**Background**

Orchard growers carry crates, prunings and tools along rows too soft and narrow for a tractor, and spray the same rows by hand. They need a radio-controlled, tracked utility robot that carries a load in a rack and sprays from a mast at its rear. The maker is a small farm machinery firm with sheet, tube, welding, machining and painting shops. Its suppliers cover castings, forgings, plastics, composites, gears, heat treatment, hydraulics and electronics.

**Goals**

- Payload: 200 kg, liquid included. Empty mass: 300 kg.
- Top speed: 4.3 km/h. Climb and park on 20 degrees, laden.
- Mean ground pressure, laden: at most 20 kPa.
- Load bed: at least 950 x 800 mm inside, sides at least 200 mm high, floor at most 800 mm above ground.
- Spray tank: at least 40 L. Reach: 2 m to either side, each side shut off separately.
- Two hours of laden driving on level grass per charge.

**Constraints**

- 100 machines a year.
- At most 2,300 mm long, 1,150 mm wide and 1,700 mm high, for gates and branches.
- At least 150 mm clear under the hull.
- 48 V battery supply, to suit the farms' chargers; about 3.1 kW rated.
- Outdoor work in rain and mud, -10 to 45 °C.
- Recovery from the front with 4.4 kN, by a shackle with a 10 mm pin, with a flat battery.
- A branch may push the mast's top with 100 N.
- Emergency stop on the machine and by radio, effective even if the controller fails.

The designer's answer:

**What the slope and the soft ground ask**

I size for 550 kg laden: 200 kg of payload and an estimated 350 kg of machine, which is over its target. That is 550 x 9.81 = 5,396 N.

- Slope: 5,396 x sin 20° = 1,846 N. The sprocket's pitch radius is 10 x 72 / 2π = 114.6 mm, so holding takes 106 N m a side.
- Climbing, with rolling resistance taken as 10%: 2,353 N, or 135 N m a side.
- Turning on the spot, with friction 0.7: 0.7 x 5,396 x 0.825 / 4 / 0.82 = 950 N a track. With rolling resistance that is 140 N m.
- Speed: 100 rpm x 0.72 m a turn = 72 m/min, or 4.3 km/h.

**Layout: what was weighed**

| Choice | Taken | Alternative | Why it loses |
|---|---|---|---|
| Running gear | Two 180 mm rubber tracks, 825 mm on the ground | Four tyres | 550 kg at 20 kPa needs 0.270 m². Tyres would have to run near 0.2 bar, the bottom of what low-pressure tyres hold |
| Motor position | 125 mm behind the sprocket, through spur gears | In line with the sprocket | The sprocket's axis is 36 mm from the inside of the sloping nose plate; the gearbox has a radius of 62.5 |
| Track tension | Screw with a preloaded spring | Plain screw | A stone at the idler would have to stretch the track |
| Tank | Low in the stern | On the rack | It is 230 mm deep; the rack's inner 1,060 mm would shrink to 830, below the 950 asked |

The battery lies low amidships, the motors ahead of it and the tank behind. The pump housing and mast stand on two arms at the stern. Each gearmotor reaches 285 mm inward from its mounting face, so two fit end to end in the 600 mm hull.

**Getting torque to an overhung sprocket**

A 48 V, 1.5 kW motor at 3,000 rpm gives 4.8 N m. A 20:1 planetary gearbox and a 40:60 spur pair make 30:1. After losses I rate the sprocket at 130 N m, with 250 N m at peak. The 6 N m brake holds 6 x 30 = 180 N m against the 106 needed.

The peak pull is 250 / 0.1146 = 2,182 N, 42.5 mm outboard of the outer bearing. The output shaft has its own two 6207 bearings, 48 mm apart, so the gearbox never carries the track. The outer one takes 2,182 x 90.5 / 48 = 4.1 kN from the track and at most 1.7 kN from the gears. Its static rating is about 15 kN. The same pull bends the 3 mm hull side, so a 6 mm pad and two upright ribs stand behind each drive.

**Keeping the track on**

Six pairs of road wheels a side spread the weight. Their rims run 3 mm outside the guide horns. Round the idler, the peak pull acts at most twice: 4,363 N. The recoil spring is fitted 50 mm short at 89 N/mm, or 4,450 N, so driving doesn't move a spring of nominal rate; 26 mm of stroke are left for a stone. But such springs may be 10% soft, so a shim set by measured force has to be added before release, at the cost of some stroke. The idler draws in 50 mm to fit the track.

Each track frame hangs from two 60 x 40 x 3 cross members, 652 mm apart. With one side's 2,698 N on the last road wheel, the rear member takes 3.1 kN at 110 mm from the hull, about 50 MPa.

**Carrying crates over thin covers**

The 1.5 mm covers can't carry crates, so four posts pass through gaps in them and stand on tubes across the hull. All 1,962 N of payload may come to lie on one bearer's rear end, 240 mm behind its post. A 40 x 30 x 2 mm tube would then take about 370 MPa at its screw holes, against 235. So the bearers are the cross members' tube on edge, 60 mm deep, with a section modulus of 5,300 mm³ at the holes: 1,962 x 240 / 5,300 = 89 MPa, or 178 with jolts, taken as doubling the load. The rear post then presses with 2 x 2,709 N on its cross tube, 80 mm outside the hull, which makes about 125 MPa. Rain enters the gaps; over the hull, two gutters lead it out to the fenders, where it drains.

**Spraying, and stopping without software**

A 5.1 L/min diaphragm pump draws from a 45 L tank. A regulator sets 2 to 6 bar, and each side has its own valve and a tilting nozzle. Hoses are 6 x 10 mm. The surplus returns to the tank.

The stop button, the receiver's stop relay and the brake release's switch are in series. They feed the coils of the contactor and relays directly. When the loop opens, drives and pump stop and the brakes fall in, unless the release lever holds them off.

Battery cables are 16 mm², driver feeds 10 and motor cables 6. Where battery cables and driver feeds cross a bulkhead, they run in grommets; the motor cables go down through the electronics shelf. A partition keeps pump and hoses apart from the isolator, socket and stop button.

**Making a hundred a year**

| Pieces | Material | Process, and what it asks |
|---|---|---|
| Hull floor and sides | S235, 3 mm | Laser, fold, weld; inner bend radius equal to thickness |
| Covers; bulkheads, pump housing | DC01, 1.5; 2 mm | Laser, fold; clinch nuts, since the sheet is too thin to tap |
| Rack, track beams, cross members | S235 tube | Saw, drill, weld; drains in bearers and track beams |
| Regulator guard | S235, 5 mm | Laser, fold |
| Tow bar | S355 | Saw, tap |
| Road wheels, 2,400 a year | PA6-GF30 | Injection mould, bore; draft, even walls |
| Carrier rollers, 400 a year | PA6 | Turn from bar; too few for a mould |
| Idlers; gear cases | Grey iron; A356 | Sand cast, machine; draft, stock on the machined faces |
| Gears | 16MnCr5 | Hob, case harden, grind the bore |
| Output shafts; sprockets | 42CrMo4 | Turn and grind; laser and harden |
| Drive plates | 6061-T6 | Laser, mill both bores in one set-up |
| Tank | HDPE | Rotational moulding; 25 mm corners |
| Shelf, control box | 5052 | Laser, fold |

Bought: tracks, gearmotors, drivers, battery, bearings, seals, springs, lamps, pump, regulator, valves, nozzles and switchgear.

**Assembly and service**

1. Weld and coat the hull; fit the bumper's side plates and the tow bar.
2. Build each drive on the bench, hang it in its pilot and screw it on from inside.
3. Bolt on the track frames through holes in the fenders, then fit and tension the tracks.
4. Fit electrics and battery, then tank, pump housing, rear hood and mast.
5. Fit the front covers and the deck, and bolt on the rack with four M10 screws.

The shaft seal goes in from outside, so it is changed with the drive in place. A lever under the right hatch releases both brakes by cable. On a slope the machine could then run away, and a latching lever would let it. So the lever springs back when let go, and is held off from well to the side by a 4 m cord, which hooks into its eye and must come with the machine; it isn't in the model yet. The stop button must be pressed first: letting go closes the lever's switch, and a live battery could then lift the brakes again.

**Check against the brief**

| Target | Verdict |
|---|---|
| Payload 200 kg | Met by calculation in bearers, posts' cross tubes and track frames, even with all of it on one rear corner and doubled by jolts: at most 178 MPa, against 235. Not shown in the floor bars: all of it on the middle of one makes 2 x 1,962 x 720 / 4 / 2,340 = 302 MPa if the ends turn freely, and half that if their welds hold them rigid. The rack's floor, end rails included, has to be worked out as a frame, and made deeper where it fails |
| Empty 300 kg | Missed: estimated 350 kg. Tracks, gearmotors and battery alone are 88 kg. I see no cheap way to shed 50 kg; will the buyer take a machine of 350 kg, plus what the rack's mesh adds? |
| 4.3 km/h | Met: 4.3 km/h |
| 20 degrees | Parking met: 180 N m for 106. Climbing to be tested: 135 N m is just over the continuous 130, and the rack's mesh will add to it. The buyer must name the longest climb; if the motors overheat on it, they must be larger, since more reduction would cost top speed. Tipping, worst with the payload at the rear end, is to be worked out and tested; if the machine tips, the rack must keep the load further forward |
| 20 kPa | Met: 5,396 / (2 x 0.18 x 0.825) = 18 kPa. The rack's mesh will add mass, but 20 kPa allows 20,000 x 0.297 / 9.81 = 605 kg laden |
| Load bed | Met in size: 1,060 x 910 mm, sides 240 above a floor at 700. Missed for prunings and tools, which need mesh |
| Tank 40 L | Met: 45 L |
| Spray 2 m, sides separate | Separate valves met; reach to be tested |
| Two hours | To be tested: 2,880 Wh at about 950 W suggests three |
| Overall size | Met: 2,060 x 1,018 mm, 1,528 high with the nozzles upright |
| 150 mm clear | Met: 175 under the hull. Beside the tracks, the drive plates reach down to 141 |
| 48 V, about 3.1 kW | Met: two 1.5 kW motors, with about 110 W for pump and lamps. Open: do the farms' chargers suit a LiFePO4 pack? The buyer must say which they have |
| Recovery | Met by calculation: 248 MPa in the tow bar, yield about 345; about 1.9 kN on the worst M6 screw of its side plates; 11 mm shackle holes. Brakes released by hand; the pull needed on the lever's cord is to be tested |
| Mast, 100 N | Met by calculation: about 60 MPa in the mast, 80 in its foot |
| Rain, -10 to 45 °C | To be tested |
| Emergency stop | Met in the circuit; to be tested |
| 100 a year | Processes suit it; not costed |

Trade-offs I accept, save where I name a change:

- The filler cap and the brake release lie under the rack's floor, so crates above them must come off first.
- The floor is open, with gaps of 340 x 720 and 430 x 300 mm; small loads fall through. The sides are open too, so for prunings and tools the rack must get mesh in floor and sides, with lift-out pieces over filler cap and hatches. What the mesh must bear between the bars, how the lift-outs stay put over jolts yet come out without tools, and what it all weighs have to be worked out. The model doesn't have the mesh, and must before release.
- Heat eases the nylon bearing seats. At 45 °C, about 0.01 mm of grip is estimated in the carrier rollers, where shoulder and circlip still hold them. Water takes that too: it swells PA6 by several tenths of a per cent, and 0.1% is 0.05 mm on a 47 mm seat. The road wheels' glass-filled nylon swells less, but has only 0.1 mm of grip to lose. So rollers and road wheels must be bored after conditioning, or their bearings bonded in; which one is to be settled before release.
- The regulator stands 72 mm out behind the housing, where it can be knocked. It holds spray at up to 6 bar, so a 5 mm steel hoop is screwed on over it, 8 mm clear of the gauge, which shows through a window. The knob is reached from below.

design.py (build123d, millimetres) builds the pieces and their assembly, and ends with product, the parts list, where each made piece names the folder of its shop programs. Its other words: bodies: what moves as one, the first standing still; joins: how the copies of a body hold; joints: a tree, each at 0 in the pose drawn; stops: copies that meet at the end of a range; couples: gears, screws, belts and cables; rolls: how it runs on the floor; cables: drawn only; order: each copy with the way it comes from, and how far; show: about six seconds of the product at work; set: formed after fitting; along: threaded on before the wire is fixed; carries: the load of its use; yearly: how many are made in a year; spec: the ratings, loads, sizes and flows of such a product; drives: what moves each axis; tools: tool points with their payload. Part 1 of 5:

FILE: design.py
"""Tracked agricultural utility robot: a radio-controlled orchard carrier with a load rack and a rear spray mast.

The front is toward -y, so the robot's left is +x. Of two copies, the first is the left one.
"""

from functools import cache
from math import acos, atan2, cos, degrees, dist, hypot, pi, radians, sin, tan

from build123d import *


SIDES = {"left": 1, "right": -1}
CLEAR = {4: 4.5, 5: 5.5, 6: 7, 10: 11, 12: 13.5}  # clearance holes
CLINCH = {5: (6.4, 8.7, 2), 6: (8.7, 11, 4)}  # self-clinching nuts: hole, body, height
RIVET_NUT = (9, 13, 1.5, 12)  # M6: hole, head, height of the head, length when set
COVER, SHEET, PLATE = 1.5, 2, 3  # covers and trays; bulkheads and pump housing; hull
SLIP = 0.02  # off a shaft, for a push fit
PRESS = {"k6": 0.01, "m6": 0.01, "M7": 0.015, "P9": 0.02, "r6": 0.03, "nylon": 0.1, "seal": 1}  # interference of each kind of press fit

# Hull
HULL_X, BELLY_Z, FENDER_Z, FENDER_X, FENDER_LIP_Z = 300, 175, 455, 450, 479
NOSE_Y, STERN_Y = -830, 765
GLACIS_TOP, GLACIS_FOOT = (NOSE_Y, 415), (-735, 222)
KEEL = [GLACIS_TOP, GLACIS_FOOT, (-630, BELLY_Z), (720, BELLY_Z), (STERN_Y, 220)]  # aft of the glacis
FLOOR_Z, LEDGE_Z = BELLY_Z + PLATE, FENDER_Z + PLATE
FENDER_FRONT = [(335, -790), (435, -695)]
FENDER_END_Y = 682
GRILLE_X, GRILLE_PITCH, GRILLE_COUNT, GRILLE_W = 168, 26, 5, 13
GRILLE_ROWS = [(14, 78), (98, 158)]  # down the glacis
GRILLE_SLANTS = [((126, 20), (143, 72)), ((143, 104), (124, 152))]
GLACIS_HOLE_AT, GLACIS_HOLE_D = (-89, 12), 8
LAMP_WINDOW, LAMP_WINDOW_AT, LAMP_SCREW_X = (108, 64), (216, 46), 63
FRAME_TUBE, FRAME_WALL, LIGHT_WALL = 40, 3, 2
CROSS, CROSS_YS, CROSS_LENGTH = (60, 40), (-362, 290), 880  # one tube ahead of the load and one behind it
FENDER_ACCESS_D, DRAIN_D, FENDER_DRAIN = 22, 12, (345, 36)  # over the saddle screws; either side of an outrigger
POST_X, POST_YS, POST, POST_CAP = 380, (-190, 440), 30, 12
OUTRIGGER_LENGTH, OUTRIGGER_TOP = 830, LEDGE_Z + FRAME_TUBE
RIB_SIZE, RIB_AT = (60, 220, 5), (-175, 335)
BULKHEAD_YS = (POST_YS[0] + FRAME_TUBE / 2, POST_YS[1] - FRAME_TUBE / 2)
BULKHEAD_TOP_X, BULKHEAD_FLANGE, DECK_SCREW = 262, 38, (200, 22)
WING, RUN_X, RUN_Z = (320, 570), 285, 540  # a bulkhead's upper corner, and the harness grommet in it
ARM_X, ARM_YS, ARM_SCREW_YS, ARM_TOP = 200, (705, 1040), (892, 1028), FENDER_Z - RIVET_NUT[2]
DRIVE_RIB_W, DRIVE_RIB_YS, DRIVE_RIB_FOOT = 40, (-656, -465), 24
DOOR_SIZE, DOOR_AT, DOOR_SCREWS = (260, 180), (625, 335), (230, 130)

# Covers, by their inner faces
EAVE_Z, ROOF_Z, BROW_Y = 483, 618, -648
TIP_YS = (-705, -405)  # the fender's corner, and where the facet meets the flank
FLANK_RUN = hypot(FENDER_X - HULL_X, ROOF_Z - EAVE_Z)
GAP_FROM = 66  # up the flank, where the gaps round the posts begin
BONNET_END_Y, FRONT_GAP_YS = BULKHEAD_YS[0] - 32, (BULKHEAD_YS[0] - FRAME_TUBE, BULKHEAD_YS[0] - 3)
MID_FLANK_END_Y, HOOD_YS = 478, (BULKHEAD_YS[1] + FRAME_TUBE, 686)
SEAM, DRIP = 4, 2.5
GUTTER_W, GUTTER_X, GUTTER_ZS = 44, 320, (578, 596, 614)  # under each gap in the roof; its bottom, its lips at the ends and in the middle
GUTTER_SCREWS = [(side * 120, 602) for side in SIDES.values()]
LIP_SCREW_Z, BONNET_SCREW_X, BROW_SCREW, HOOD_SCREW = 469, 156, (274, -632), (650, 144)
LIP_SCREW_YS = {"front": (-255,), "mid": (-135, 375), "rear": (520, 650)}
FLANK_SCREW_UP, FLANK_SCREW_YS, DECK_FLANGE_X = 180, (40, 210), 330
VENT_X, VENT_SIZE, VENT_WEB, VENT_FIRST, VENT_PITCH = 191, (162, 24), 28, 32, 41.5
STRIP_UP, STRIP_SCREW_X = VENT_FIRST + 2 * VENT_PITCH, 93
EYE = [(18, 186), (80, 186), (80, 203), (66, 211)]
BROW_SLOT, BROW_SLOT_UP = (160, 4), 217
FACET_VENTS = [[(112, 26), (244, 26), (258, 112)], [(262, 26), (378, 26), (277, 114)]]
FLANK_VENTS = [[(-258, 150), (-258, 179), (-383, 179), (-390, 150)], [(-427, 153), (-427, 179), (-575, 179), (-567, 153)], [(-462, 136), (-545, 136), (-484, 84)]]
MESH_Y, MESH_PITCH, MESH_SLOT = -240, 20, (13, 16)
MESH_ROWS = {24: 7, 46: 9, 68: 10, 90: 11, 112: 10, 134: 8}  # up the flank: slots
NAME_PLATE, NAME_PLATE_AT = (490, 72, 1.5), (110, 94)
HATCH_X, HATCH_Y, HATCH_D, HATCH_HOLE, HATCH_PCD = 150, 70, 210, 160, 186
LIGHT_BAR_Y, LIGHT_BAR_SCREW_X = -615, 158

# Bumper
CHEEK_T, CHEEK_BACK_Y, CHEEK_FOOT_Z = 5, -655, 208  # thinner than the drive pad, so that the drive plate clears the coated cheek
CHEEK_NOSE = [(-845, GLACIS_TOP[1]), (-905, 392), (-930, 335), (-905, 258), (-835, CHEEK_FOOT_Z)]
CHEEK_EYE, CHEEK_SCREWS = (-857, 342), [(-785, 388), (-680, 388), (-755, 320)]  # the screws
BAR_AT, BAR_D, LUG_X, LUG_T, LUG_R, LUG_REACH = (-835, 276), 30, 16, 8, 24, 32
STRIP_BAR, STRIP_BAR_SCREW_XS = (2 * HULL_X, 40, 5), (-265, 0, 265)

# Rack
RACK_W, RACK_L, RACK_FRONT_Y, RACK_Z, RACK_H = 950, 1100, -400, 670, 270
RAIL_W, RAIL_H, RACK_WALL, BEARER_W = 20, 30, 2, 40
BEARER_H = 60  # for the whole payload on one rear corner
BEARER_Z = RACK_Z + RAIL_H - BEARER_H  # the underside, which sits on the posts
RACK_Y = RACK_FRONT_Y + RACK_L / 2
FLOOR_BAR, REAR_BAR_X = 2 * POST_X - BEARER_W, 235
REAR_BAR = RACK_L - 2 * RAIL_W - FLOOR_BAR - BEARER_W

# Running gear
TRACK_X, TRACK_W, TRACK_PITCH, TRACK_LINKS = 410, 180, 72, 45
CARCASS, LUG_H, HORN_H, HORN_X = 14, 12, 20, 20
HORN_ROOT, HORN_TIP = (26, 14), (12, 8)  # along and across the track
SPROCKET_AT, SPROCKET_TEETH, SPROCKET_T, TOOTH_H = (-680, 240), 10, 12, 17
SPROCKET_R = round(SPROCKET_TEETH * TRACK_PITCH / (2 * pi) - CARCASS / 2, 1)
WHEEL_R, WHEEL_W, WHEEL_FIRST_Y, WHEEL_PITCH, WHEEL_COUNT = 68, 40, -445, 165, 6
BEDDING = 0.5  # how far the road wheels press into the rubber
WHEEL_Z = LUG_H + CARCASS + WHEEL_R - BEDDING
WHEEL_YS = [WHEEL_FIRST_Y + k * WHEEL_PITCH for k in range(WHEEL_COUNT)]
CARRIER_AT, CARRIER_R, CARRIER_AXLE_END = (130, 272), 65, 90
IDLER_AT, IDLER_R, IDLER_RIM, IDLER_HUB, IDLER_HUB_R = (549, 205), 117, 22, 56, 33
RIM_CHAMFER, RIM_X = 1.5, 30  # lead-in for the horns; where the road wheels' rims begin, 3 mm outside the horns
BEARING_6204, BEARING_6207 = (20, 47, 14, 28.6), (35, 72, 17, 47)  # bore, outside, width, inner ring
SHOULDER_D, WHEEL_SHOULDER = 41, 4
WHEEL_STACK = 2 * BEARING_6204[2] + WHEEL_SHOULDER
AXLE_D, AXLE_SHOULDER, AXLE_END = 25, 40, 77
CAP_GROOVE_D, CAP_GROOVE_ZS = 47.9, (35, 37)  # for the bead of hub cap or guard
CLIP_D, CLIP_GROOVE, CLIP_Z = 19, 1.5, AXLE_SHOULDER + WHEEL_STACK + 0.2  # DIN 471 20 x 1.2
BEAM_W, BEAM_H, BEAM_Z, BEAM_YS, BEAM_MITRE = 50, 90, 120, (-482, 392), 20
BEAM_TOP, BEAM_CAP = BEAM_Z + BEAM_H / 2, (47, 93, PLATE)
SADDLE, FOOT_T, SADDLE_SCREWS = (66, 112, 12), 8, (40, 86)
LOCATOR, LOCATOR_HOLE = (8, 20), 8.2  # ISO 2338 dowel, and its hole in a foot or drive pad
GUIDE, GUIDE_YS, GUIDE_END_T, GUIDE_END_MOUTH = 60, (-112, 363), 10, 29
GUIDE_Z, GUIDE_TOP, CARRIER_POST_H = BEAM_TOP + GUIDE / 2, BEAM_TOP + GUIDE, 70
SADDLE_ZS = (BEAM_TOP, GUIDE_TOP)  # the front one lies on the beam, the rear one on the guide
FOOT_ZS = [z + SADDLE[2] for z in SADDLE_ZS]
CROSS_ZS = [z + FOOT_T + CROSS[1] / 2 for z in FOOT_ZS]
SLIDE_PLAY, SLIDE_NUT_Y, SLIDE_NUT_T, SHOE_Y, SHOE_T = 0.5, 160, 20, 340, 10
YOKE_Y, YOKE_T, YOKE_H = 415, 10, 60
FORK_GAP, FORK_T, FORK_H, FORK_END_Y, FORK_HOLE_AT, FORK_HOLE_D = 116, 6, 70, 615, (0, -21), 8
# The recoil spring is fitted 50 mm short, at 4450 N: more than the 4240 N of the drive's peak pull. 26 mm are left for a stone
SPRING, SPRING_FITTED, SPRING_SEAT_T = (25, 50), 204, 8  # ISO 10243 50 x 254: rod and hole
TENSION_M, TENSION_SHANK, TENSION_STUB, TENSION_THREAD = 16, 22, 70, 100  # the threads ahead of and behind the shank
TENSION_SOCKET, TENSION_PILOT = (8, 10), (8.2, 13, 9.5)  # hexagon socket as in ISO 4026 M16: flats, depth; its pilot hole: diameter, depth, mouth
TENSION_RANGE = (-50, 10)

# Final drive, from the output axis toward the motor and outward from the drive pad
MODULE, WHEEL_TEETH, PINION_TEETH, BACKLASH, REDUCER_RATIO = 2.5, 60, 40, 0.2, 20
CENTRES, DRIVE_TILT, DRIVE_PAD_T = MODULE * (WHEEL_TEETH + PINION_TEETH) / 2, 3, 6
DRIVE_X = HULL_X + DRIVE_PAD_T
DRIVE_PLATE_T, INNER_BEARING_Z, END_FLOAT, GEAR_Z, GEAR_W = 20, 5, 0.2, 23, 27
ROOM_R, CASE_WALL, CASE_FLANGE_R, CASE_FLANGE_T, CASE_SCREW_R, CASE_STEP = 81, 6, 99, 14, 91.5, 20
OUTER_BEARING_Z, SEAL, SEAL_Z, NOSE_R, NOSE_Z, CASE_DRAFT = 53, (40, 62, 10), 73, 44, 84, 2
SLEEVE, LEAD_IN = (35, 40, 17), 1  # the hardened ring that the seal runs on; the chamfer of a seat
MOUNTS = [(u, way * v) for u, v in ((50, 38), (195, 45)) for way in (1, -1)]
REDUCER_D, REDUCER_L, MOTOR_L, BRAKE_L, SPIGOT_D, REDUCER_PCD = 125, 105, 140, 40, 80, 105
MOTOR_HOLE_D, PAD_PILOT_D, PAD_R, PAD_LOCATOR = 128, REDUCER_D + 0.4, 70, (198, 22)
REDUCER_SHAFT, PINION_HUB_Z = (32, 42), 5
GEAR_SEAT_D, SHAFT_COLLAR_D, SHAFT_STEP_D, SHAFT_END_Z = 50, 56, 44, 143
HUB_Z, HUB_END_Z, HUB_FLANGE_D, HUB_PILOT_D, HUB_PCD = 87, 144, 116, 55, 90
SPROCKET_Z = TRACK_X - DRIVE_X - SPROCKET_T / 2
# At the peak of 250 N m the keys' flanks take 106 (gear), 119 (hub) and 134 MPa (pinion); the gears are shrunk on at 130 C, and their fits alone hold 400 N m
KEY, GEAR_KEY = (10, 8, 5, 3.3), (14, 9, 5.5, 3.8)  # DIN 6885: width, height, depth in the shaft and in the hub
GEAR_KEY_L, HUB_KEY_L, HUB_KEY_Z, PINION_KEY_L = 30, 50, 115, 36

# Spray system
HOUSING_YS = (875, 1045)
HOUSING = [(260, FENDER_Z), (260, 670), (210, 755), (210, 790)]  # half of its outline
LID = [HOUSING[-1], (210, 828), (130, 890)]
SEAM_Z, LID_TOP_Z = LID[0][1], LID[-1][1]
LATCH_X, LATCH_RIVETS = 176, [(x, z) for z in (-24, 20) for x in (-12, 12)]
LID_PLAY, LID_LIP_ZS, LID_LIP_ANGLE = 1, (14, 3, -10), 20  # a lip's top, bend and tip, from the seam
PARTITION_X, PARTITION_TOP, PARTITION_PORT = 80, 776, (960, 502)  # the dry bay lies to its left
MAST, MAST_ZS, MAST_FOOT, MAST_FOOT_Z, MAST_SCREWS = 25, (733, 1500), (80, 56, 6), 756, (58, 28)
MAST_BACKING, MAST_STRUT_T, SERVICE_AT = (80, 44, 8), 5, (-80, 560)
MAST_BACK_Y = HOUSING_YS[0] - MAST_FOOT[2]
FITTING, FITTING_X, FITTING_SCREW, VALVE_Z, NOZZLE_Z, NOZZLE_TILT = 18, 23, 20, 1188, 1486, 45
FITTING_PAD = (12, 30, 4)  # on the back of valve and nozzle, it keeps their tapped holes clear of the waterway
FITTING_BACK = FITTING / 2 + FITTING_PAD[2]
FITTING_Y, MAST_PLATE = MAST_BACK_Y - FITTING_BACK, (64, 36, 3)
HOSE_D, HOSE_BORE, FERRULE, SOCKET = 10, 6, (14, 26), 20
VALVE_L, NOZZLE_L = 76, 38
TANK, TANK_Y, TANK_WALL, TANK_CORNER = (540, 230, 422), 585, 5, 25
NECK_D, NECK_BORE, NECK_TOP_Z, FILLER_D, FILLER_Y = 130, 120, 646, 190, 575
TANK_TOP, TANK_BACK_Y = FLOOR_Z + TANK[2], TANK_Y + TANK[1] / 2
TANK_PORTS = {"outlet": (0, 250, 25), "return": (-60, 555, 20), "level": (130, 240, 20)}  # x, z and hole
TANK_PLAY, TANK_STOP, DIP_GAP, OUTLET_HOLE = 3, (50, 60, PLATE), 3, 32
COCK_Y, STRAINER_AT, STRAINER_LUG = STERN_Y + 30, (-130, 360), 16  # the tank's valve and the strainer, outside the stern
STRAP_W, STRAP_SCREW_Y, STRAP_PAD, STRAP_GAP = 40, 722, (170, 15), 10
PUMP_AT, PUMP_AXIS, PUMP_FEET = (-130, 995), 43, [(x, y) for x in (62, 138) for y in (-38, 38)]
REGULATOR_Z, REGULATOR_SCREW_X, OUTLET_X, REGULATOR_PORT_Z = 722, 58, 30, 10  # outside the back wall
GUARD, GUARD_WINDOW = (140, 80, 80, 5), 44  # inner width and depth, height, thickness; over the gauge
GUARD_SCREW, GUARD_FOOT = (96, 17), (88, 108, -6)  # a foot's notch, end and lower edge, clear of the receiver
HOSE_PORTS = [(PUMP_AT[0], FENDER_Z + SHEET + PUMP_AXIS), (OUTLET_X, TANK_PORTS["return"][1])]
CABLE_PORTS = [(208, 560), (130, 560)]
GROMMETS = {"lead": (10, 16, COVER), "hose": (16, 22, SHEET), "cable": (32, 40, SHEET)}  # bore, hole, sheet

# Electrics
BATTERY, BATTERY_Y, PAD_T = (400, 250, 268), 60, 5
TRAY_H, CLAMP_BAR, CLAMP_SCREW_X, FUSE_X, FUSE_SCREW_X = 40, (690, 40, 6), 328, 150, 44
CLAMP_PAD_T, CHARGE_FUSE_X, CONVERTER_FUSE_AT, BRANCH_SCREW_X = 8, 40, (0, -270), 28
SHELF_YS, SHELF_X, SHELF_SCREWS = (-640, -250), 345, (656, 330)
SHELF_Z, SHELF_Y = LEDGE_Z + SHEET, sum(SHELF_YS) / 2
DRIVER, DRIVER_AT, DRIVER_SCREWS = (110, 190, 62), (215, -525), (84, 174)
SHELF_PORT, BRAKE_PORT, RELEASE_X = (215, -375), (29, -375), -170
CONTACTOR_AT, CONVERTER_AT, UNIT_SCREW_X = (90, -300), (-90, -300), 44
BOX, BOX_Y, BOX_T, BOX_FLANGE, BOX_SCREWS, BOX_LID_SCREW_Y = (240, 150, 70), -545, 1.5, 22, (210, 110), 50
BOARD, BOARD_SCREWS, BOARD_POST_X, BOARD_Y, STANDOFF = (190, 80, 1.6), (180, 70), 24, -18, 10
PLUG_XS = {"right driver": -75, "rear harness": -48, "supply": -10, "lamps": 14, "brakes": 39, "contactor": 56, "left driver": 75}
GLAND_COUNT, GLAND_PITCH, GLAND_Z = len(PLUG_XS), 29, 36
JUNCTION_AT = (135, 930)
STOP_AT, ISOLATOR_AT, SOCKET_AT, RECEIVER_AT, PANEL_SCREW_X = (140, 705), (165, 610), (165, 515), (-135, 690), 34


# ---------------------------------------------------------------- sketch and sheet metal tools

def polar(r, angle, centre=(0, 0)):
    return centre[0] + r * cos(radians(angle)), centre[1] + r * sin(radians(angle))


def grid(size, centre=(0, 0)):
    """The corners of a rectangular hole pattern."""
    return [(centre[0] + i * size[0] / 2, centre[1] + j * size[1] / 2) for i in (1, -1) for j in (1, -1)]


def both(points):
    """A half outline and its mirror image, as one run."""
    return [(-x, y) for x, y in reversed(points)] + list(points)


def frame(origin, z, x=None):
    """A place whose z axis points along z."""
    return Location(Plane(origin, x or ((0, 1, 0) if z[0] else (1, 0, 0)), z))


def outline(points, radius=0):
    """A closed polygon in either sense, with round corners if a radius is given."""
    area = sum(a[0] * b[1] - a[1] * b[0] for a, b in zip(points, points[1:] + points[:1]))
    face = Face(Wire.make_polygon(points if area > 0 else points[::-1]))
    return face.fillet_2d(radius, face.vertices()) if radius else face


def wrap(circles):
    """The taut loop round circles (x, y, r) that are listed anticlockwise."""
    pairs = list(zip(circles, circles[1:] + circles[:1]))
    normals = [degrees(atan2(b[1] - a[1], b[0] - a[0]) - acos((a[2] - b[2]) / dist(a[:2], b[:2]))) for a, b in pairs]
    edges = []
    for k, (a, b) in enumerate(pairs):
        start, sweep = normals[k - 1], (normals[k] - normals[k - 1]) % 360
        edges.append(Edge.make_three_point_arc(*(polar(a[2], start + sweep * f, a) for f in (0, 0.5, 1))))
        edges.append(Edge.make_line(polar(a[2], normals[k], a), polar(b[2], normals[k], b)))
    return Face(Wire(edges))


def bent(points, t):
    """The section of a folded sheet that lies on the left of the line through points. The inner bend radius is t."""
    points = [Vector(p) for p in points]
    ways = [(b - a).normalized() for a, b in zip(points, points[1:])]
    lefts = [Vector(-w.Y, w.X) for w in ways]
    skins = []
    for depth in (0, t):
        edges, here = [], points[0] + lefts[0] * depth
        for k, corner in enumerate(points[1:-1]):
            turn = atan2(ways[k].cross(ways[k + 1]).Z, ways[k].dot(ways[k + 1]))
            r = 2 * t if turn > 0 else -t
            centre = corner - ways[k] * r * tan(turn / 2) + lefts[k] * r
            arc = [centre - n * (r - depth) for n in (lefts[k], (lefts[k] + lefts[k + 1]).normalized(), lefts[k + 1])]
            edges += [Edge.make_line(here, arc[0]), Edge.make_three_point_arc(*arc)]
            here = arc[2]
        skins += [*edges, Edge.make_line(here, points[-1] + lefts[-1] * depth)]
    ends = [Edge.make_line(points[k], points[k] + lefts[k] * t) for k in (0, -1)]
    return Face(Wire([*skins, *ends]))


def flange(plane, start, end, angle, length, t):
    """Folds a flange from the edge start-end of the sheet that lies on plane, to its left; up if the angle is positive.
    Gives the plane of the flange, with its origin in the middle of the free edge."""
    a, b = (plane.from_local_coords((*p, 0)) for p in (start, end))
    edge = Plane((a + b) / 2, b - a, plane.z_dir)
    width = (b - a).length
    axis = Axis(edge.origin + edge.z_dir * (2 * t if angle > 0 else -t), edge.x_dir * (1 if angle > 0 else -1))
    root = Face(Wire.make_polygon([a, b, b + edge.z_dir * t, a + edge.z_dir * t]))
    revolve(root, axis, abs(angle))
    leg = Face(Wire.make_polygon([a, b, b + edge.y_dir * length, a + edge.y_dir * length])).rotate(axis, abs(angle))
    normal = edge.z_dir.rotate(Axis((0, 0, 0), axis.direction), abs(angle))
    extrude(leg, t, dir=normal)
    return Plane(Vertex(edge.origin + edge.y_dir * length).rotate(axis, abs(angle)).center(), edge.x_dir * width, normal)


def holes(plane, points, d, depth):
    """Round holes from plane, depth along its normal."""
    extrude([plane * Face(Wire.make_circle(d / 2)).moved(Pos(*p)) for p in points], depth, dir=plane.z_dir, mode=Mode.SUBTRACT)


def box_section(w, h, wall):
    """Cold-formed hollow section."""
    with BuildSketch() as section:
        RectangleRounded(w, h, 2 * wall)
        RectangleRounded(w - 2 * wall, h - 2 * wall, wall, mode=Mode.SUBTRACT)
    return section.sketch


def half_section(points):
    """The profile (r, z) of a round piece."""
    return Plane.XZ * outline(points)


def keyway(bore, key):
    """A hub's keyway toward +x (DIN 6885)."""
    return outline([(0, -key[0] / 2), (keyway_to(bore, key), -key[0] / 2), (keyway_to(bore, key), key[0] / 2), (0, key[0] / 2)])


def keyway_to(bore, key):
    return bore / 2 + key[3]


def lead_ins(plane, points, d, size):
    """Chamfers the mouths of holes that go in from plane along its normal."""
    mouths = [plane * Face(Wire.make_circle(d / 2 + size)).moved(Pos(*p)) for p in points]
    extrude(mouths, size, dir=plane.z_dir, taper=45, mode=Mode.SUBTRACT)


def involute_gear(teeth):
    """Spur gear with a pressure angle of 20 degrees and a tooth on +x."""
    pitch = MODULE * teeth / 2
    base, root, tip = pitch * cos(radians(20)), pitch - 1.25 * MODULE, pitch + MODULE
    roll = lambda r: degrees(tan(acos(min(base / r, 1))) - acos(min(base / r, 1)))
    half = lambda r: degrees((pi * MODULE / 2 - BACKLASH) / (2 * pitch)) + roll(pitch) - roll(r)
    flank = (root, pitch - MODULE / 4, tip)
    edges = []
    for k in range(teeth):
        at, gap = k * 360 / teeth, 180 / teeth
        edges.append(Edge.make_three_point_arc(*(polar(r, at - half(r)) for r in flank)))
        edges.append(Edge.make_three_point_arc(*(polar(tip, at + f * half(tip)) for f in (-1, 0, 1))))
        edges.append(Edge.make_three_point_arc(*(polar(r, at + half(r)) for r in reversed(flank))))
        edges.append(Edge.make_three_point_arc(*(polar(root, at + gap + f * (gap - half(root))) for f in (-1, 0, 1))))
    return Face(Wire(edges))


def across(x):
    """The plane at x, sketched in y and z, with its normal toward +x."""
    return Plane.YZ.offset(x)


def athwart(y):
    """The plane at y, sketched in x and z, with its normal toward -y."""
    return Plane.XZ.offset(-y)


def level(z):
    return Plane.XY.offset(z)


UP, DOWN, AFT, FORE = (0, 0, 1), (0, 0, -1), (0, 1, 0), (0, -1, 0)
STANDING = (Align.CENTER, Align.CENTER, Align.MIN)
HANGING = (Align.CENTER, Align.CENTER, Align.MAX)
GLACIS = Plane((0, *GLACIS_TOP), (1, 0, 0), (0, GLACIS_TOP[1] - GLACIS_FOOT[1], GLACIS_FOOT[0] - GLACIS_TOP[0]))  # outer face, normal inward
BONNET = Plane((0, NOSE_Y, EAVE_Z), (1, 0, 0), (0, EAVE_Z - ROOF_Z, BROW_Y - NOSE_Y))  # inner face, normal outward
FLANK = Plane((FENDER_X, 0, EAVE_Z), (0, 1, 0), (ROOF_Z - EAVE_Z, 0, FENDER_X - HULL_X))  # the left one, likewise
FLANK_LINE = [(HULL_X, ROOF_Z), (FENDER_X, EAVE_Z), (FENDER_X, FENDER_Z)]
FACET_CORNERS = [Vector(FENDER_X, TIP_YS[1], EAVE_Z), Vector(HULL_X, NOSE_Y, EAVE_Z), Vector(HULL_X, BROW_Y, ROOF_Z)]
FACET = Plane(FACET_CORNERS[0], FACET_CORNERS[1] - FACET_CORNERS[0], (FACET_CORNERS[1] - FACET_CORNERS[0]).cross(FACET_CORNERS[2] - FACET_CORNERS[0]))  # normal inward


def on_drive(u, v):
    """y and z of a point of the final drive."""
    return polar(v, DRIVE_TILT + 90, polar(u, DRIVE_TILT, SPROCKET_AT))


# ---------------------------------------------------------------- hull: MAG-welded steel, powder coated as one

LAMP_SCREWS = [(LAMP_WINDOW_AT[0] + way * LAMP_SCREW_X, LAMP_WINDOW_AT[1] - 22) for way in (1, -1)]
NOSE_SCREWS = [(way * BONNET_SCREW_X, LIP_SCREW_Z) for way in (1, -1)]
STRIP_BAR_Z = GLACIS_TOP[1] + STRIP_BAR[1] / 2
STRIP_BAR_SCREWS = [(x, STRIP_BAR_Z + 2) for x in STRIP_BAR_SCREW_XS]
LIP_SCREWS = [(y, LIP_SCREW_Z) for ys in LIP_SCREW_YS.values() for y in ys]
SHELF_SCREW_POINTS = grid(SHELF_SCREWS, (0, SHELF_Y))
HARNESS_PORTS = [(side * RUN_X, RUN_Z - FLOOR_Z) for side in SIDES.values()]
STRAINER_SCREWS = [(STRAINER_AT[0] + way * PANEL_SCREW_X, STRAINER_AT[1] + STRAINER_LUG) for way in (1, -1)]
FENDER_ACCESS = [p for y in CROSS_YS for p in grid(SADDLE_SCREWS, (TRACK_X, y))]


def make_hull_floor():
    """Nose, glacis, belly and stern in one folded plate, between the two sides."""
    with BuildPart() as part:
        extrude(across(0) * bent([(NOSE_Y, FENDER_LIP_Z), *KEEL, (STERN_Y, FENDER_Z)], PLATE), HULL_X - PLATE, both=True)
        with BuildSketch(GLACIS):
            for side in SIDES.values():
                for top, bottom in GRILLE_ROWS[side > 0:]:
                    with Locations([(side * (GRILLE_X + k * GRILLE_PITCH), (top + bottom) / 2) for k in range(GRILLE_COUNT)]):
                        SlotOverall(bottom - top, GRILLE_W, rotation=90)
                for (x0, s0), (x1, s1) in GRILLE_SLANTS:
                    SlotCenterPoint((side * (x0 + x1) / 2, (s0 + s1) / 2), (side * x1, s1), GRILLE_W - 2)
            with Locations(LAMP_WINDOW_AT):
                RectangleRounded(*LAMP_WINDOW, 16)
        extrude(amount=PLATE, mode=Mode.SUBTRACT)
        holes(GLACIS, LAMP_SCREWS, CLEAR[4], PLATE)
        holes(GLACIS, [GLACIS_HOLE_AT], GLACIS_HOLE_D, PLATE)
        holes(athwart(NOSE_Y + PLATE), NOSE_SCREWS + STRIP_BAR_SCREWS, CLINCH[6][0], PLATE)
        with BuildSketch(athwart(STERN_Y)):  # notches for the tail arms
            with Locations([(side * ARM_X, ARM_TOP) for side in SIDES.values()]):
                Rectangle(FRAME_TUBE + 0.6, 2 * FRAME_TUBE)
        extrude(amount=PLATE, mode=Mode.SUBTRACT)
        holes(level(BELLY_Z), [(0, y) for y in (-420, -110, 445, 700)], DRAIN_D, PLATE)  # drains
        holes(athwart(STERN_Y), [TANK_PORTS["outlet"][:2]], OUTLET_HOLE, PLATE)  # round the tank's outlet
        holes(athwart(STERN_Y), STRAINER_SCREWS, CLINCH[5][0], PLATE)
    return part.part


@cache
def make_left_hull_side():
    """Side wall, fender floor and the lip that the covers screw to."""
    wall, notch_z = across(HULL_X - PLATE), FENDER_Z - 4 * PLATE
    with BuildPart() as part:
        section = bent([(HULL_X, BELLY_Z), (HULL_X, FENDER_Z), (FENDER_X, FENDER_Z), (FENDER_X, FENDER_LIP_Z)], PLATE)
        extrude(athwart(NOSE_Y) * section, STERN_Y - NOSE_Y, dir=AFT)
        for corner in ([*KEEL[:3], (NOSE_Y, BELLY_Z)], [*KEEL[3:], (STERN_Y, BELLY_Z)]):
            extrude(wall * outline(corner), PLATE, mode=Mode.SUBTRACT)
        (x0, y0), (x1, y1) = FENDER_FRONT
        front = [(0, NOSE_Y), (0, y0), (x0, y0), (x1, y1), (FENDER_X, y1), (FENDER_X, NOSE_Y)]
        rear = [(x0, FENDER_END_Y), (FENDER_X, FENDER_END_Y), (FENDER_X, STERN_Y), (x0, STERN_Y)]
        extrude([level(notch_z) * outline(front), level(notch_z) * outline(rear)], FENDER_LIP_Z - notch_z, mode=Mode.SUBTRACT)
        with BuildSketch(wall):
            with Locations([(y, z - 0.1) for y, z in zip(CROSS_YS, CROSS_ZS)]):  # the hull rests on the cross members
                RectangleRounded(CROSS[0] + 0.2, CROSS[1] + 0.2, 2 * FRAME_WALL)
            with Locations(DOOR_AT):
                RectangleRounded(DOOR_SIZE[0] - 60, DOOR_SIZE[1] - 60, 15)
        extrude(amount=PLATE, mode=Mode.SUBTRACT)
        holes(wall, [on_drive(CENTRES, 0)], MOTOR_HOLE_D, PLATE)
        holes(wall, [on_drive(*p) for p in MOUNTS], CLEAR[10], PLATE)
        holes(wall, CHEEK_SCREWS, CLEAR[6], PLATE)
        holes(wall, grid(DOOR_SCREWS, DOOR_AT), CLINCH[6][0], PLATE)
        holes(level(FENDER_Z), [*SHELF_SCREW_POINTS[:2], (CLAMP_SCREW_X, BATTERY_Y)], CLINCH[6][0], PLATE)
        holes(across(FENDER_X - PLATE), LIP_SCREWS, CLINCH[6][0], PLATE)
        holes(level(FENDER_Z), FENDER_ACCESS, FENDER_ACCESS_D, PLATE)
        holes(level(FENDER_Z), [(FENDER_DRAIN[0], y + way * FENDER_DRAIN[1]) for y in POST_YS for way in (1, -1)], DRAIN_D, PLATE)
    return part.part


def make_right_hull_side():
    with BuildPart() as part:
        add(mirror(make_left_hull_side(), Plane.YZ, mode=Mode.PRIVATE))
    return part.part


def make_bulkhead():
    """Stands on the floor and the fenders, with a flange on top that carries the deck; the harness runs through its wings."""
    height, ledge, inside = ROOF_Z - FLOOR_Z, LEDGE_Z - FLOOR_Z, HULL_X - PLATE
    with BuildPart() as part:
        extrude(across(0) * bent([(BULKHEAD_FLANGE, height), (0, height), (0, 0)], SHEET), WING[0], both=True)
        for side in SIDES.values():
            shoulder = [(WING[0], WING[1] - FLOOR_Z), (WING[0], height), (BULKHEAD_TOP_X, height), (BULKHEAD_TOP_X, height - 10)]
            waist = [(WING[0], 0), (WING[0], ledge), (inside, ledge), (inside, 15), (inside - 15, 0)]
            extrude([athwart(0) * outline([(side * x, z) for x, z in cut]) for cut in (shoulder, waist)], BULKHEAD_FLANGE, dir=AFT, mode=Mode.SUBTRACT)
        with BuildSketch(athwart(SHEET)):
            with Locations([(side * 140, 160) for side in SIDES.values()]):
                RectangleRounded(240, 260, 30)
            with Locations([(side * 130, 360) for side in SIDES.values()]):
                RectangleRounded(220, 76, 30)
        extrude(amount=SHEET, mode=Mode.SUBTRACT)
        holes(athwart(SHEET), HARNESS_PORTS, GROMMETS["cable"][1], SHEET)
        holes(athwart(SHEET), [(x, z - FLOOR_Z) for x, z in GUTTER_SCREWS], CLEAR[5], SHEET)
        holes(level(height - SHEET), [(side * DECK_SCREW[0], DECK_SCREW[1]) for side in SIDES.values()], CLINCH[6][0], SHEET)
    return part.part


def make_gutter():
    """Screwed to a bulkhead, under a gap in the roof, it leads what falls in out to the fenders."""
    bottom, low, high = GUTTER_ZS
    with BuildPart() as part:
        extrude(across(0) * bent([(-GUTTER_W, high), (-GUTTER_W, bottom), (0, bottom), (0, high)], COVER), GUTTER_X, both=True)
        corners = [athwart(0) * outline([(side * HULL_X, high), (side * GUTTER_X, high), (side * GUTTER_X, low)]) for side in SIDES.values()]
        extrude(corners, GUTTER_W, dir=FORE, mode=Mode.SUBTRACT)
        holes(athwart(0), GUTTER_SCREWS, CLINCH[5][0], COVER)
    return part.part


def make_drive_pad():
    """Its large hole is the gearmotor's pilot, and a dowel in the drive plate clocks the drive."""
    with BuildPart() as part:
        (u0, v0), _, (u1, v1), _ = MOUNTS
        extrude(wrap([(u0, -v0, 14), (CENTRES, 0, PAD_R), (u1, -v1, 14), (u1, v1, 14), (CENTRES, 0, PAD_R), (u0, v0, 14)]), DRIVE_PAD_T)
        holes(Plane.XY, [(CENTRES, 0)], PAD_PILOT_D, DRIVE_PAD_T)
        holes(Plane.XY, MOUNTS, CLEAR[10], DRIVE_PAD_T)
        holes(Plane.XY, [PAD_LOCATOR], LOCATOR_HOLE, DRIVE_PAD_T)
    return part.part


def flat_plate(size, points=(), d=0, corner=3):
    """A laser-cut rectangle (length, width, thickness) with holes."""
    with BuildPart() as part:
        with BuildSketch():
            RectangleRounded(size[0], size[1], corner)
            if points:
                with Locations(*points):
                    Circle(d / 2, mode=Mode.SUBTRACT)
        extrude(amount=size[2])
    return part.part


def tube(w, h, wall, length, points=(), d=0):
    """A sawn hollow section along y, centred, with holes through its top wall."""
    with BuildPart() as part:
        extrude(Plane.XZ * box_section(w, h, wall), length / 2, both=True)
        if points:
            holes(level(0), points, d, h / 2)
    return part.part


def make_hull_rib():
    return flat_plate(RIB_SIZE)


def drive_rib(y, z, fall):
    """Stands on edge against the hull side, from its foot on the floor up to the fender; two take the track's pull on the overhung drive."""
    with BuildPart() as part:
        extrude(across(0) * bent([(y, FENDER_Z), (y, z), (y + DRIVE_RIB_FOOT, z - fall * DRIVE_RIB_FOOT)], PLATE), DRIVE_RIB_W / 2, both=True)
    return part.part


def make_front_drive_rib():
    (y0, z0), (y1, z1) = KEEL[1:3]
    fall = (z0 - z1) / (y1 - y0)
    return drive_rib(DRIVE_RIB_YS[0], z1 + fall * (y1 - DRIVE_RIB_YS[0]) + PLATE * hypot(1, fall), fall)


def make_rear_drive_rib():
    return drive_rib(DRIVE_RIB_YS[1], FLOOR_Z, 0)


def make_cross_member():
    return tube(*CROSS, FRAME_WALL, CROSS_LENGTH)


SADDLE_LOCATOR = (0, SADDLE_SCREWS[1] / 2)


def make_cross_foot():
    """The front saddle's dowel stands in the hole of one foot, and the rear one's in the slot of the other."""
    with BuildPart() as part:
        add(flat_plate((*SADDLE[:2], FOOT_T), grid(SADDLE_SCREWS), CLEAR[10], 5))
        with BuildSketch():
            with Locations(SADDLE_LOCATOR):
                Circle(LOCATOR_HOLE / 2)
            with Locations((0, -SADDLE_LOCATOR[1])):
                SlotOverall(LOCATOR_HOLE + 3, LOCATOR_HOLE, rotation=90)
        extrude(amount=FOOT_T, mode=Mode.SUBTRACT)
    return part.part


def make_outrigger():
    """Lies across both fenders and carries two posts; the tank straps screw into rivet nuts in the rear one."""
    return tube(FRAME_TUBE, FRAME_TUBE, LIGHT_WALL, OUTRIGGER_LENGTH, [(0, side * ARM_X) for side in SIDES.values()], RIVET_NUT[0])


ARM_Y = sum(ARM_YS) / 2
ARM_HOLES = [(0, y - ARM_Y) for y in (STRAP_SCREW_Y, *ARM_SCREW_YS)]
POST_L, TIE_L = BEARER_Z - POST_CAP - OUTRIGGER_TOP, HULL_X - PLATE - ARM_X - FRAME_TUBE / 2


def make_tail_arm():
    return tube(FRAME_TUBE, FRAME_TUBE, LIGHT_WALL, ARM_YS[1] - ARM_YS[0], ARM_HOLES, RIVET_NUT[0])


def make_tail_tie():
    """Leads a tail arm's moment, in torsion, into the hull side."""
    return tube(FRAME_TUBE, FRAME_TUBE, LIGHT_WALL, TIE_L)


def make_tank_stop():
    return flat_plate(TANK_STOP)


def make_post():
    return tube(POST, POST, LIGHT_WALL, POST_L)


def make_post_cap():  # tapped M10
    return flat_plate((POST, POST, POST_CAP), [(0, 0)], 10, 2 * LIGHT_WALL)


def make_battery_tray():
    corners = grid((BATTERY[0] - 1, BATTERY[1] - 1))
    ring = [corners[k] for k in (0, 1, 3, 2)]
    with BuildPart() as part:
        extrude(outline(ring), COVER)
        for start, end in zip(ring, ring[1:] + ring[:1]):
            flange(Plane.XY, start, end, 90, TRAY_H - 2 * COVER, COVER)
        with BuildSketch():
            RectangleRounded(BATTERY[0] - 140, BATTERY[1] - 90, 20)
        extrude(amount=COVER, mode=Mode.SUBTRACT)
    return part.part


def make_side_door():
    return flat_plate((*DOOR_SIZE, COVER), grid(DOOR_SCREWS), CLEAR[6], 6)


# ---------------------------------------------------------------- covers

STRIP_SCREWS = [(side * VENT_X + way * STRIP_SCREW_X, STRIP_UP) for side in SIDES.values() for way in (1, -1)]
LIGHT_BAR_SCREWS = [(side * LIGHT_BAR_SCREW_X, LIGHT_BAR_Y) for side in SIDES.values()]
DECK_SCREWS = [(side * DECK_SCREW[0], y) for y in (BULKHEAD_YS[0] + DECK_SCREW[1], BULKHEAD_YS[1] - DECK_SCREW[1]) for side in SIDES.values()]
BROW_SCREWS = [(side * BROW_SCREW[0], BROW_SCREW[1]) for side in SIDES.values()]
HATCH_SCREWS = [polar(HATCH_PCD / 2, angle) for angle in (45, 135, 225, 315)]


def make_bonnet():
    with BuildPart() as part:
        extrude(across(0) * bent([(NOSE_Y, FENDER_Z), (NOSE_Y, EAVE_Z), (BROW_Y, ROOF_Z), (BONNET_END_Y, ROOF_Z)], COVER), HULL_X, both=True)
        with BuildSketch(BONNET):
            with Locations([(side * VENT_X, VENT_FIRST + row * VENT_PITCH) for side in SIDES.values() for row in (0, 1, 3, 4)]):
                SlotOverall(*VENT_SIZE)
                Rectangle(VENT_WEB, VENT_SIZE[1], mode=Mode.SUBTRACT)
            with Locations([(side * VENT_X, STRIP_UP) for side in SIDES.values()]):
                RectangleRounded(*VENT_SIZE, 2)
            add([outline([(side * x, s) for x, s in EYE], 2) for side in SIDES.values()])
            with Locations((0, BROW_SLOT_UP)):
                SlotOverall(*BROW_SLOT)
        extrude(amount=COVER, mode=Mode.SUBTRACT)
        holes(BONNET, STRIP_SCREWS, CLEAR[4], COVER)
        holes(BONNET, [(side * 27, VENT_FIRST + 3 * VENT_PITCH) for side in SIDES.values()], CLEAR[4], COVER)
        holes(athwart(NOSE_Y), NOSE_SCREWS, CLEAR[6], COVER)
        holes(level(ROOF_Z), LIGHT_BAR_SCREWS + BROW_SCREWS, CLINCH[6][0], COVER)
        holes(level(ROOF_Z), [(0, LIGHT_BAR_Y + 45)], GROMMETS["lead"][1], COVER)  # the light bar's lead
    return part.part


def make_facet():
    with BuildPart() as part:
        with BuildSketch():
            add(outline([tuple(FACET.to_local_coords(p))[:2] for p in FACET_CORNERS]))
            add([outline(vent, 5) for vent in FACET_VENTS], mode=Mode.SUBTRACT)
        extrude(amount=COVER)
    return part.part


def post_gap(y0, y1, low=GAP_FROM, high=FLANK_RUN):
    return outline([(y0, low), (y1, low), (y1, high), (y0, high)])


@cache
def make_left_front_flank():
    with BuildPart() as part:
        extrude(athwart(TIP_YS[1]) * bent(FLANK_LINE, COVER), FRONT_GAP_YS[1] - TIP_YS[1], dir=AFT)
        foot = TIP_YS[1] + (BROW_Y - TIP_YS[1]) * COVER / FLANK_RUN
        extrude(FLANK * outline([(foot, COVER), (TIP_YS[1], COVER), (TIP_YS[1], FLANK_RUN), (BROW_Y, FLANK_RUN)]), COVER)
        with BuildSketch(FLANK):
            add(post_gap(*FRONT_GAP_YS))
            add([outline(vent, 3) for vent in FLANK_VENTS])
            with Locations([(MESH_Y - k * MESH_PITCH, up) for up, count in MESH_ROWS.items() for k in range(count)]):
                Rectangle(*MESH_SLOT)
        extrude(amount=COVER, mode=Mode.SUBTRACT)
        holes(across(FENDER_X), [(y, LIP_SCREW_Z) for y in LIP_SCREW_YS["front"]], CLEAR[6], COVER)
    return part.part


def make_right_front_flank():
    with BuildPart() as part:
        add(mirror(make_left_front_flank(), Plane.YZ, mode=Mode.PRIVATE))
    return part.part


@cache
def make_left_fender_tip():
    """The flat shelf beside the facet, with two lips."""
    slant = degrees(atan2(TIP_YS[0] - NOSE_Y, FENDER_X - HULL_X))
    corner = (FENDER_X - COVER, TIP_YS[0] + COVER * tan(radians(90 - slant) / 2))
    rear, nose = (corner[0], TIP_YS[1] - SEAM), polar(hypot(FENDER_X - HULL_X, TIP_YS[0] - NOSE_Y) - SEAM, slant + 180, corner)
    inner = [(nose[0], nose[1] + 45), (rear[0] - 35, rear[1])]  # under the facet
    relief, top = [polar(COVER, angle, corner) for angle in (90, slant + 180)], level(EAVE_Z - COVER)
    with BuildPart() as part:
        extrude(top * outline([rear, *relief, nose, *inner]), COVER)
        for start, end in ((rear, relief[0]), (relief[1], nose)):
            flange(top, start, end, -90, EAVE_Z - FENDER_Z - 2 * COVER, COVER)
    return part.part


def make_right_fender_tip():
    with BuildPart() as part:
        add(mirror(make_left_fender_tip(), Plane.YZ, mode=Mode.PRIVATE))
    return part.part


@cache
def make_left_mid_flank():
    with BuildPart() as part:
        extrude(athwart(BULKHEAD_YS[0]) * bent(FLANK_LINE, COVER), MID_FLANK_END_Y - BULKHEAD_YS[0], dir=AFT)
        extrude(FLANK * post_gap(BULKHEAD_YS[1], MID_FLANK_END_Y), COVER, mode=Mode.SUBTRACT)
        holes(FLANK, [(y, FLANK_SCREW_UP) for y in FLANK_SCREW_YS], CLEAR[6], COVER)
        holes(across(FENDER_X), [(y, LIP_SCREW_Z) for y in LIP_SCREW_YS["mid"]], CLEAR[6], COVER)
    return part.part


def make_right_mid_flank():
    with BuildPart() as part:
        add(mirror(make_left_mid_flank(), Plane.YZ, mode=Mode.PRIVATE))
    return part.part


def flank_plane(side):
    """The inner face of a flank, with its normal outward; its x is y on the left and -y on the right."""
    return FLANK if side > 0 else Plane(Rot(0, 0, 180) * FLANK.location)


def make_deck():
    """Its sloping edges lie under the mid flanks, and its ends drip into the gutters."""
    slope = (ROOF_Z - EAVE_Z) / (FENDER_X - HULL_X)
    edge = [(HULL_X - COVER / slope, ROOF_Z + COVER), (DECK_FLANGE_X, ROOF_Z - (DECK_FLANGE_X - HULL_X) * slope)]
    with BuildPart() as part:
        extrude(athwart(BULKHEAD_YS[0] - DRIP) * bent(both(edge)[::-1], COVER), BULKHEAD_YS[1] - BULKHEAD_YS[0] + 2 * DRIP, dir=AFT)
        holes(level(ROOF_Z), DECK_SCREWS, CLEAR[6], COVER)
        for side in SIDES.values():
            holes(flank_plane(side).offset(-COVER), [(side * y, FLANK_SCREW_UP) for y in FLANK_SCREW_YS], CLINCH[6][0], COVER)
            holes(level(ROOF_Z), [(side * HATCH_X, HATCH_Y)], HATCH_HOLE, COVER)
            holes(level(ROOF_Z), [(side * HATCH_X + x, HATCH_Y + y) for x, y in HATCH_SCREWS], CLINCH[5][0], COVER)
    return part.part


def make_rear_hood():
    with BuildPart() as part:
        extrude(athwart(HOOD_YS[0]) * bent(both(FLANK_LINE), COVER), HOOD_YS[1] - HOOD_YS[0], dir=AFT)
        for side in SIDES.values():
            notch = post_gap(side * HOOD_YS[0], side * (MID_FLANK_END_Y + SEAM), -GAP_FROM, GAP_FROM + SEAM)
            extrude(flank_plane(side) * notch, EAVE_Z - FENDER_Z, both=True, mode=Mode.SUBTRACT)
            holes(flank_plane(side), [(side * HOOD_SCREW[0], HOOD_SCREW[1])], CLINCH[6][0], COVER)
        holes(across(-FENDER_X - COVER), [(y, LIP_SCREW_Z) for y in LIP_SCREW_YS["rear"]], CLEAR[6], 2 * (FENDER_X + COVER))
        holes(level(ROOF_Z), [(0, FILLER_Y)], NECK_D + 12, COVER)
    return part.part


def make_hood_end():
    with BuildPart() as part:
        extrude(outline([(0, 1), (FENDER_X - HULL_X, 1), (FENDER_X - HULL_X, EAVE_Z - LEDGE_Z - 1), (0, ROOF_Z - LEDGE_Z - 1)]), COVER)
    return part.part


def make_tail_cover():
    with BuildPart() as part:
        section = bent(both([(HULL_X, ROOF_Z), (HULL_X, LEDGE_Z + 1)]), COVER)
        extrude(athwart(0) * section, HOUSING_YS[0] - HOOD_YS[1] - SEAM, dir=AFT)
    return part.part


def make_name_plate():
    return flat_plate(NAME_PLATE)


# ---------------------------------------------------------------- bumper

def make_cheek():
    with BuildPart() as part:
        with BuildSketch():
            with BuildLine():
                Polyline(CHEEK_NOSE[-1], (CHEEK_BACK_Y, CHEEK_FOOT_Z), (CHEEK_BACK_Y, GLACIS_TOP[1]), CHEEK_NOSE[0])
                ThreePointArc(*CHEEK_NOSE[:3])
                ThreePointArc(*CHEEK_NOSE[2:])
            make_face()
        extrude(amount=CHEEK_T, dir=UP)
        holes(Plane.XY, [CHEEK_EYE], 18, CHEEK_T)
        holes(Plane.XY, [BAR_AT], CLEAR[10], CHEEK_T)
        holes(Plane.XY, CHEEK_SCREWS, 6, CHEEK_T)
    return part.part


BAR_THREAD = 23  # M10 in each end


def make_tow_bar():
    with BuildPart() as part:
        Cylinder(BAR_D / 2, 2 * HULL_X)
        for end in (Plane.XY.offset(-HULL_X), Plane.YX.offset(-HULL_X)):
            holes(end, [(0, 0)], 10, BAR_THREAD)
            holes(end, [(0, 0)], 8.5, BAR_THREAD + 4)
    return part.part

def make_tow_lug():
    with BuildPart() as part:
        extrude(wrap([(0, 0, LUG_R), (-LUG_REACH, 0, LUG_R - 6)]), LUG_T)
        holes(Plane.XY, [(0, 0)], BAR_D + 0.2, LUG_T)
        holes(Plane.XY, [(-LUG_REACH, 0)], CLEAR[10], LUG_T)
    return part.part


def make_bumper_strip():
    return flat_plate(STRIP_BAR, [(x, z - STRIP_BAR_Z) for x, z in STRIP_BAR_SCREWS], CLEAR[6], 2)


# ---------------------------------------------------------------- rack: MAG-welded tube

def mitred_rail(length):
    """Along y, with its long side toward +x."""
    with BuildPart() as part:
        extrude(Plane.XZ * box_section(RAIL_W, RAIL_H, RACK_WALL), length / 2, both=True)
        for way in (1, -1):
            split(bisect_by=Plane((0, way * (length - RAIL_W) / 2, 0), z_dir=(1, -way, 0)), keep=Keep.TOP)
    return part.part


def make_side_rail():
    return mitred_rail(RACK_L)


def make_end_rail():
    return mitred_rail(RACK_W)


def make_upright():
    return tube(RAIL_W, RAIL_H, RACK_WALL, RACK_H - 2 * RAIL_H)


BEARER_HOLES, BEARER_ACCESS_D = [(0, y - RACK_Y) for y in POST_YS], 22
BEARER_DRAINS = [(0, way * (RACK_L / 2 - RAIL_W - 15)) for way in (1, -1)]  # underneath, at both ends


def make_bearer():
    """Sits on two posts; the screws go in through the larger holes on top, and the rain that follows them runs out at the ends."""
    with BuildPart() as part:
        extrude(Plane.XZ * box_section(BEARER_W, BEARER_H, FRAME_WALL), RACK_L / 2 - RAIL_W, both=True)
        holes(level(0), BEARER_HOLES, BEARER_ACCESS_D, BEARER_H / 2)
        holes(level(-BEARER_H / 2), BEARER_HOLES, CLEAR[10] + 1, BEARER_H / 2)
        holes(level(-BEARER_H / 2), BEARER_DRAINS, VENT_D, FRAME_WALL)
    return part.part


def make_floor_bar():
    return tube(BEARER_W, RAIL_H, RACK_WALL, FLOOR_BAR)


def make_rear_bar():
    return tube(BEARER_W, RAIL_H, RACK_WALL, REAR_BAR)


# ---------------------------------------------------------------- track frame and running gear

def make_track_beam():
    with BuildPart() as part:
        extrude(Plane.XZ * box_section(BEAM_W, BEAM_H, FRAME_WALL), BEAM_H - BEAM_YS[0], both=True)
        for y, keep in zip(BEAM_YS, (Keep.TOP, Keep.BOTTOM)):
            split(bisect_by=Plane((0, y, 0), z_dir=(0, *polar(1, BEAM_MITRE))), keep=keep)
        holes(across(-BEAM_W / 2), [(y, WHEEL_Z - BEAM_Z) for y in WHEEL_YS], AXLE_D, BEAM_W)
        holes(level(-BEAM_H / 2), [(0, BEAM_VENT_Y)], VENT_D, FRAME_WALL)
    return part.part


BEAM_VENT_Y, GUIDE_DRAIN, VENT_D = WHEEL_YS[2] + WHEEL_PITCH / 2, (WHEEL_YS[2] + WHEEL_PITCH / 2, 11 - GUIDE / 2), 8  # vents and drains of the closed tubes


def make_beam_cap():
    return flat_plate(BEAM_CAP, corner=5)


def make_saddle():  # tapped M10 and reamed for a dowel
    with BuildPart() as part:
        add(flat_plate(SADDLE, grid(SADDLE_SCREWS), 10, 5))
        holes(Plane.XY, [SADDLE_LOCATOR], LOCATOR[0], SADDLE[2])
    return part.part


def make_carrier_post():
    with BuildPart() as part:
        extrude(box_section(BEAM_W, FRAME_TUBE, FRAME_WALL), CARRIER_POST_H)
        holes(across(-BEAM_W / 2), [(0, CARRIER_AT[1] - GUIDE_TOP)], AXLE_D, BEAM_W)
        holes(athwart(FRAME_TUBE / 2), [(0, VENT_D)], VENT_D, FRAME_WALL)
    return part.part


JOURNAL_R = (BEARING_6204[0] - SLIP) / 2
AXLE_R = AXLE_D / 2 - 0.1


def axle_half(end):
    return [(AXLE_R, AXLE_SHOULDER), (JOURNAL_R, AXLE_SHOULDER), (JOURNAL_R, end - 1), (JOURNAL_R - 1, end)]


def stub_axle(end):
    """Welded through the beam or the carrier post, with a 6204 seat and a circlip groove at each end."""
    half = axle_half(end)
    with BuildPart() as part:
        revolve(half_section([(0, -end), *[(r, -z) for r, z in reversed(half)], *half, (0, end)]), Axis.Z)
        for way in (1, -1):
            groove = [(r, way * z) for r, z in ((CLIP_D / 2, CLIP_Z), (AXLE_R, CLIP_Z), (AXLE_R, CLIP_Z + CLIP_GROOVE), (CLIP_D / 2, CLIP_Z + CLIP_GROOVE))]
            revolve(half_section(groove), Axis.Z, mode=Mode.SUBTRACT)
    return part.part


def make_wheel_axle():
    return stub_axle(AXLE_END)


def make_carrier_axle():
    return stub_axle(CARRIER_AXLE_END)


def twin_seats(start, first, second, end, press):
    """A hub's bore (r, z) from start to end: two 6204 seats, with a shoulder from first to second."""
    r = (BEARING_6204[1] - press) / 2
    return [(r + 0.5, start), (r, start + 0.5), (r, first), (SHOULDER_D / 2, first), (SHOULDER_D / 2, second), (r, second), (r, end - 0.5), (r + 0.5, end)]


WHEEL_RIM_Z = (RIM_X - AXLE_SHOULDER, WHEEL_W - 2)
SHOULDER_ZS = (BEARING_6204[2], BEARING_6204[2] + WHEEL_SHOULDER)
WHEEL_MID = SHOULDER_ZS[1]  # the web, where the mould parts
WHEEL_BORE = twin_seats(0, *SHOULDER_ZS, WHEEL_W, PRESS["nylon"])
CAP_SEAT_R = WHEEL_BORE[-2][0]
CAP_GROOVE = [(CAP_SEAT_R, CAP_GROOVE_ZS[0]), *[(CAP_GROOVE_D / 2, z) for z in CAP_GROOVE_ZS], (CAP_SEAT_R, CAP_GROOVE_ZS[1])]
GROOVED_BORE = [*WHEEL_BORE[:-2], *CAP_GROOVE, *WHEEL_BORE[-2:]]


def road_wheel(bore):
    """Moulded in glass-filled nylon: hub, pierced web, six ribs and rim, with 1 degree of draft."""
    wall, hub = 4, BEARING_6204[1] / 2 + 4
    (z0, z1), web = WHEEL_RIM_Z, (WHEEL_MID - 2, WHEEL_MID + 2)
    draft, deep = ((z1 - WHEEL_MID) * tan(radians(1)), (WHEEL_MID - z0) * tan(radians(1)))
    with BuildPart() as part:
        inner = [(hub - draft, WHEEL_W), (hub, web[1]), (WHEEL_R - wall - deep, web[1]), (WHEEL_R - wall, z1)]
        outer = [(WHEEL_R - draft, z1), (WHEEL_R, WHEEL_MID), (WHEEL_R - deep, z0 + RIM_CHAMFER), (WHEEL_R - deep - RIM_CHAMFER, z0)]
        back = [(WHEEL_R - wall, z0), (WHEEL_R - wall - deep, web[0]), (hub, web[0]), (hub - draft, 0)]
        section = outline(bore + inner + outer + back)
        revolve(Plane.XZ * section.fillet_2d(1, [v for v in section.vertices() if v.X >= hub and round(v.Y) in web]), Axis.Z)
        with BuildSketch(level(WHEEL_MID)):
            with PolarLocations((hub + WHEEL_R - wall) / 2, 6):
                Rectangle(WHEEL_R - hub - 1, 3)
        extrude(amount=16, both=True, taper=1)
        holes(level(web[0]), [polar(46, 30 + 60 * k) for k in range(6)], 16, wall)
    return part.part


def make_road_wheel():
    return road_wheel(GROOVED_BORE)


CARRIER_OUTSIDE = [(CARRIER_R - 3, 0), (CARRIER_R, 3), (CARRIER_R, WHEEL_W - 3), (CARRIER_R - 3, WHEEL_W)]


def make_carrier_roller():
    with BuildPart() as part:
        revolve(half_section(GROOVED_BORE + CARRIER_OUTSIDE[::-1]), Axis.Z)
    return part.part


IDLER_SHOULDER = IDLER_HUB / 2 - BEARING_6204[2]
IDLER_BORE = twin_seats(-IDLER_HUB / 2, -IDLER_SHOULDER, IDLER_SHOULDER, IDLER_HUB / 2, PRESS["M7"])
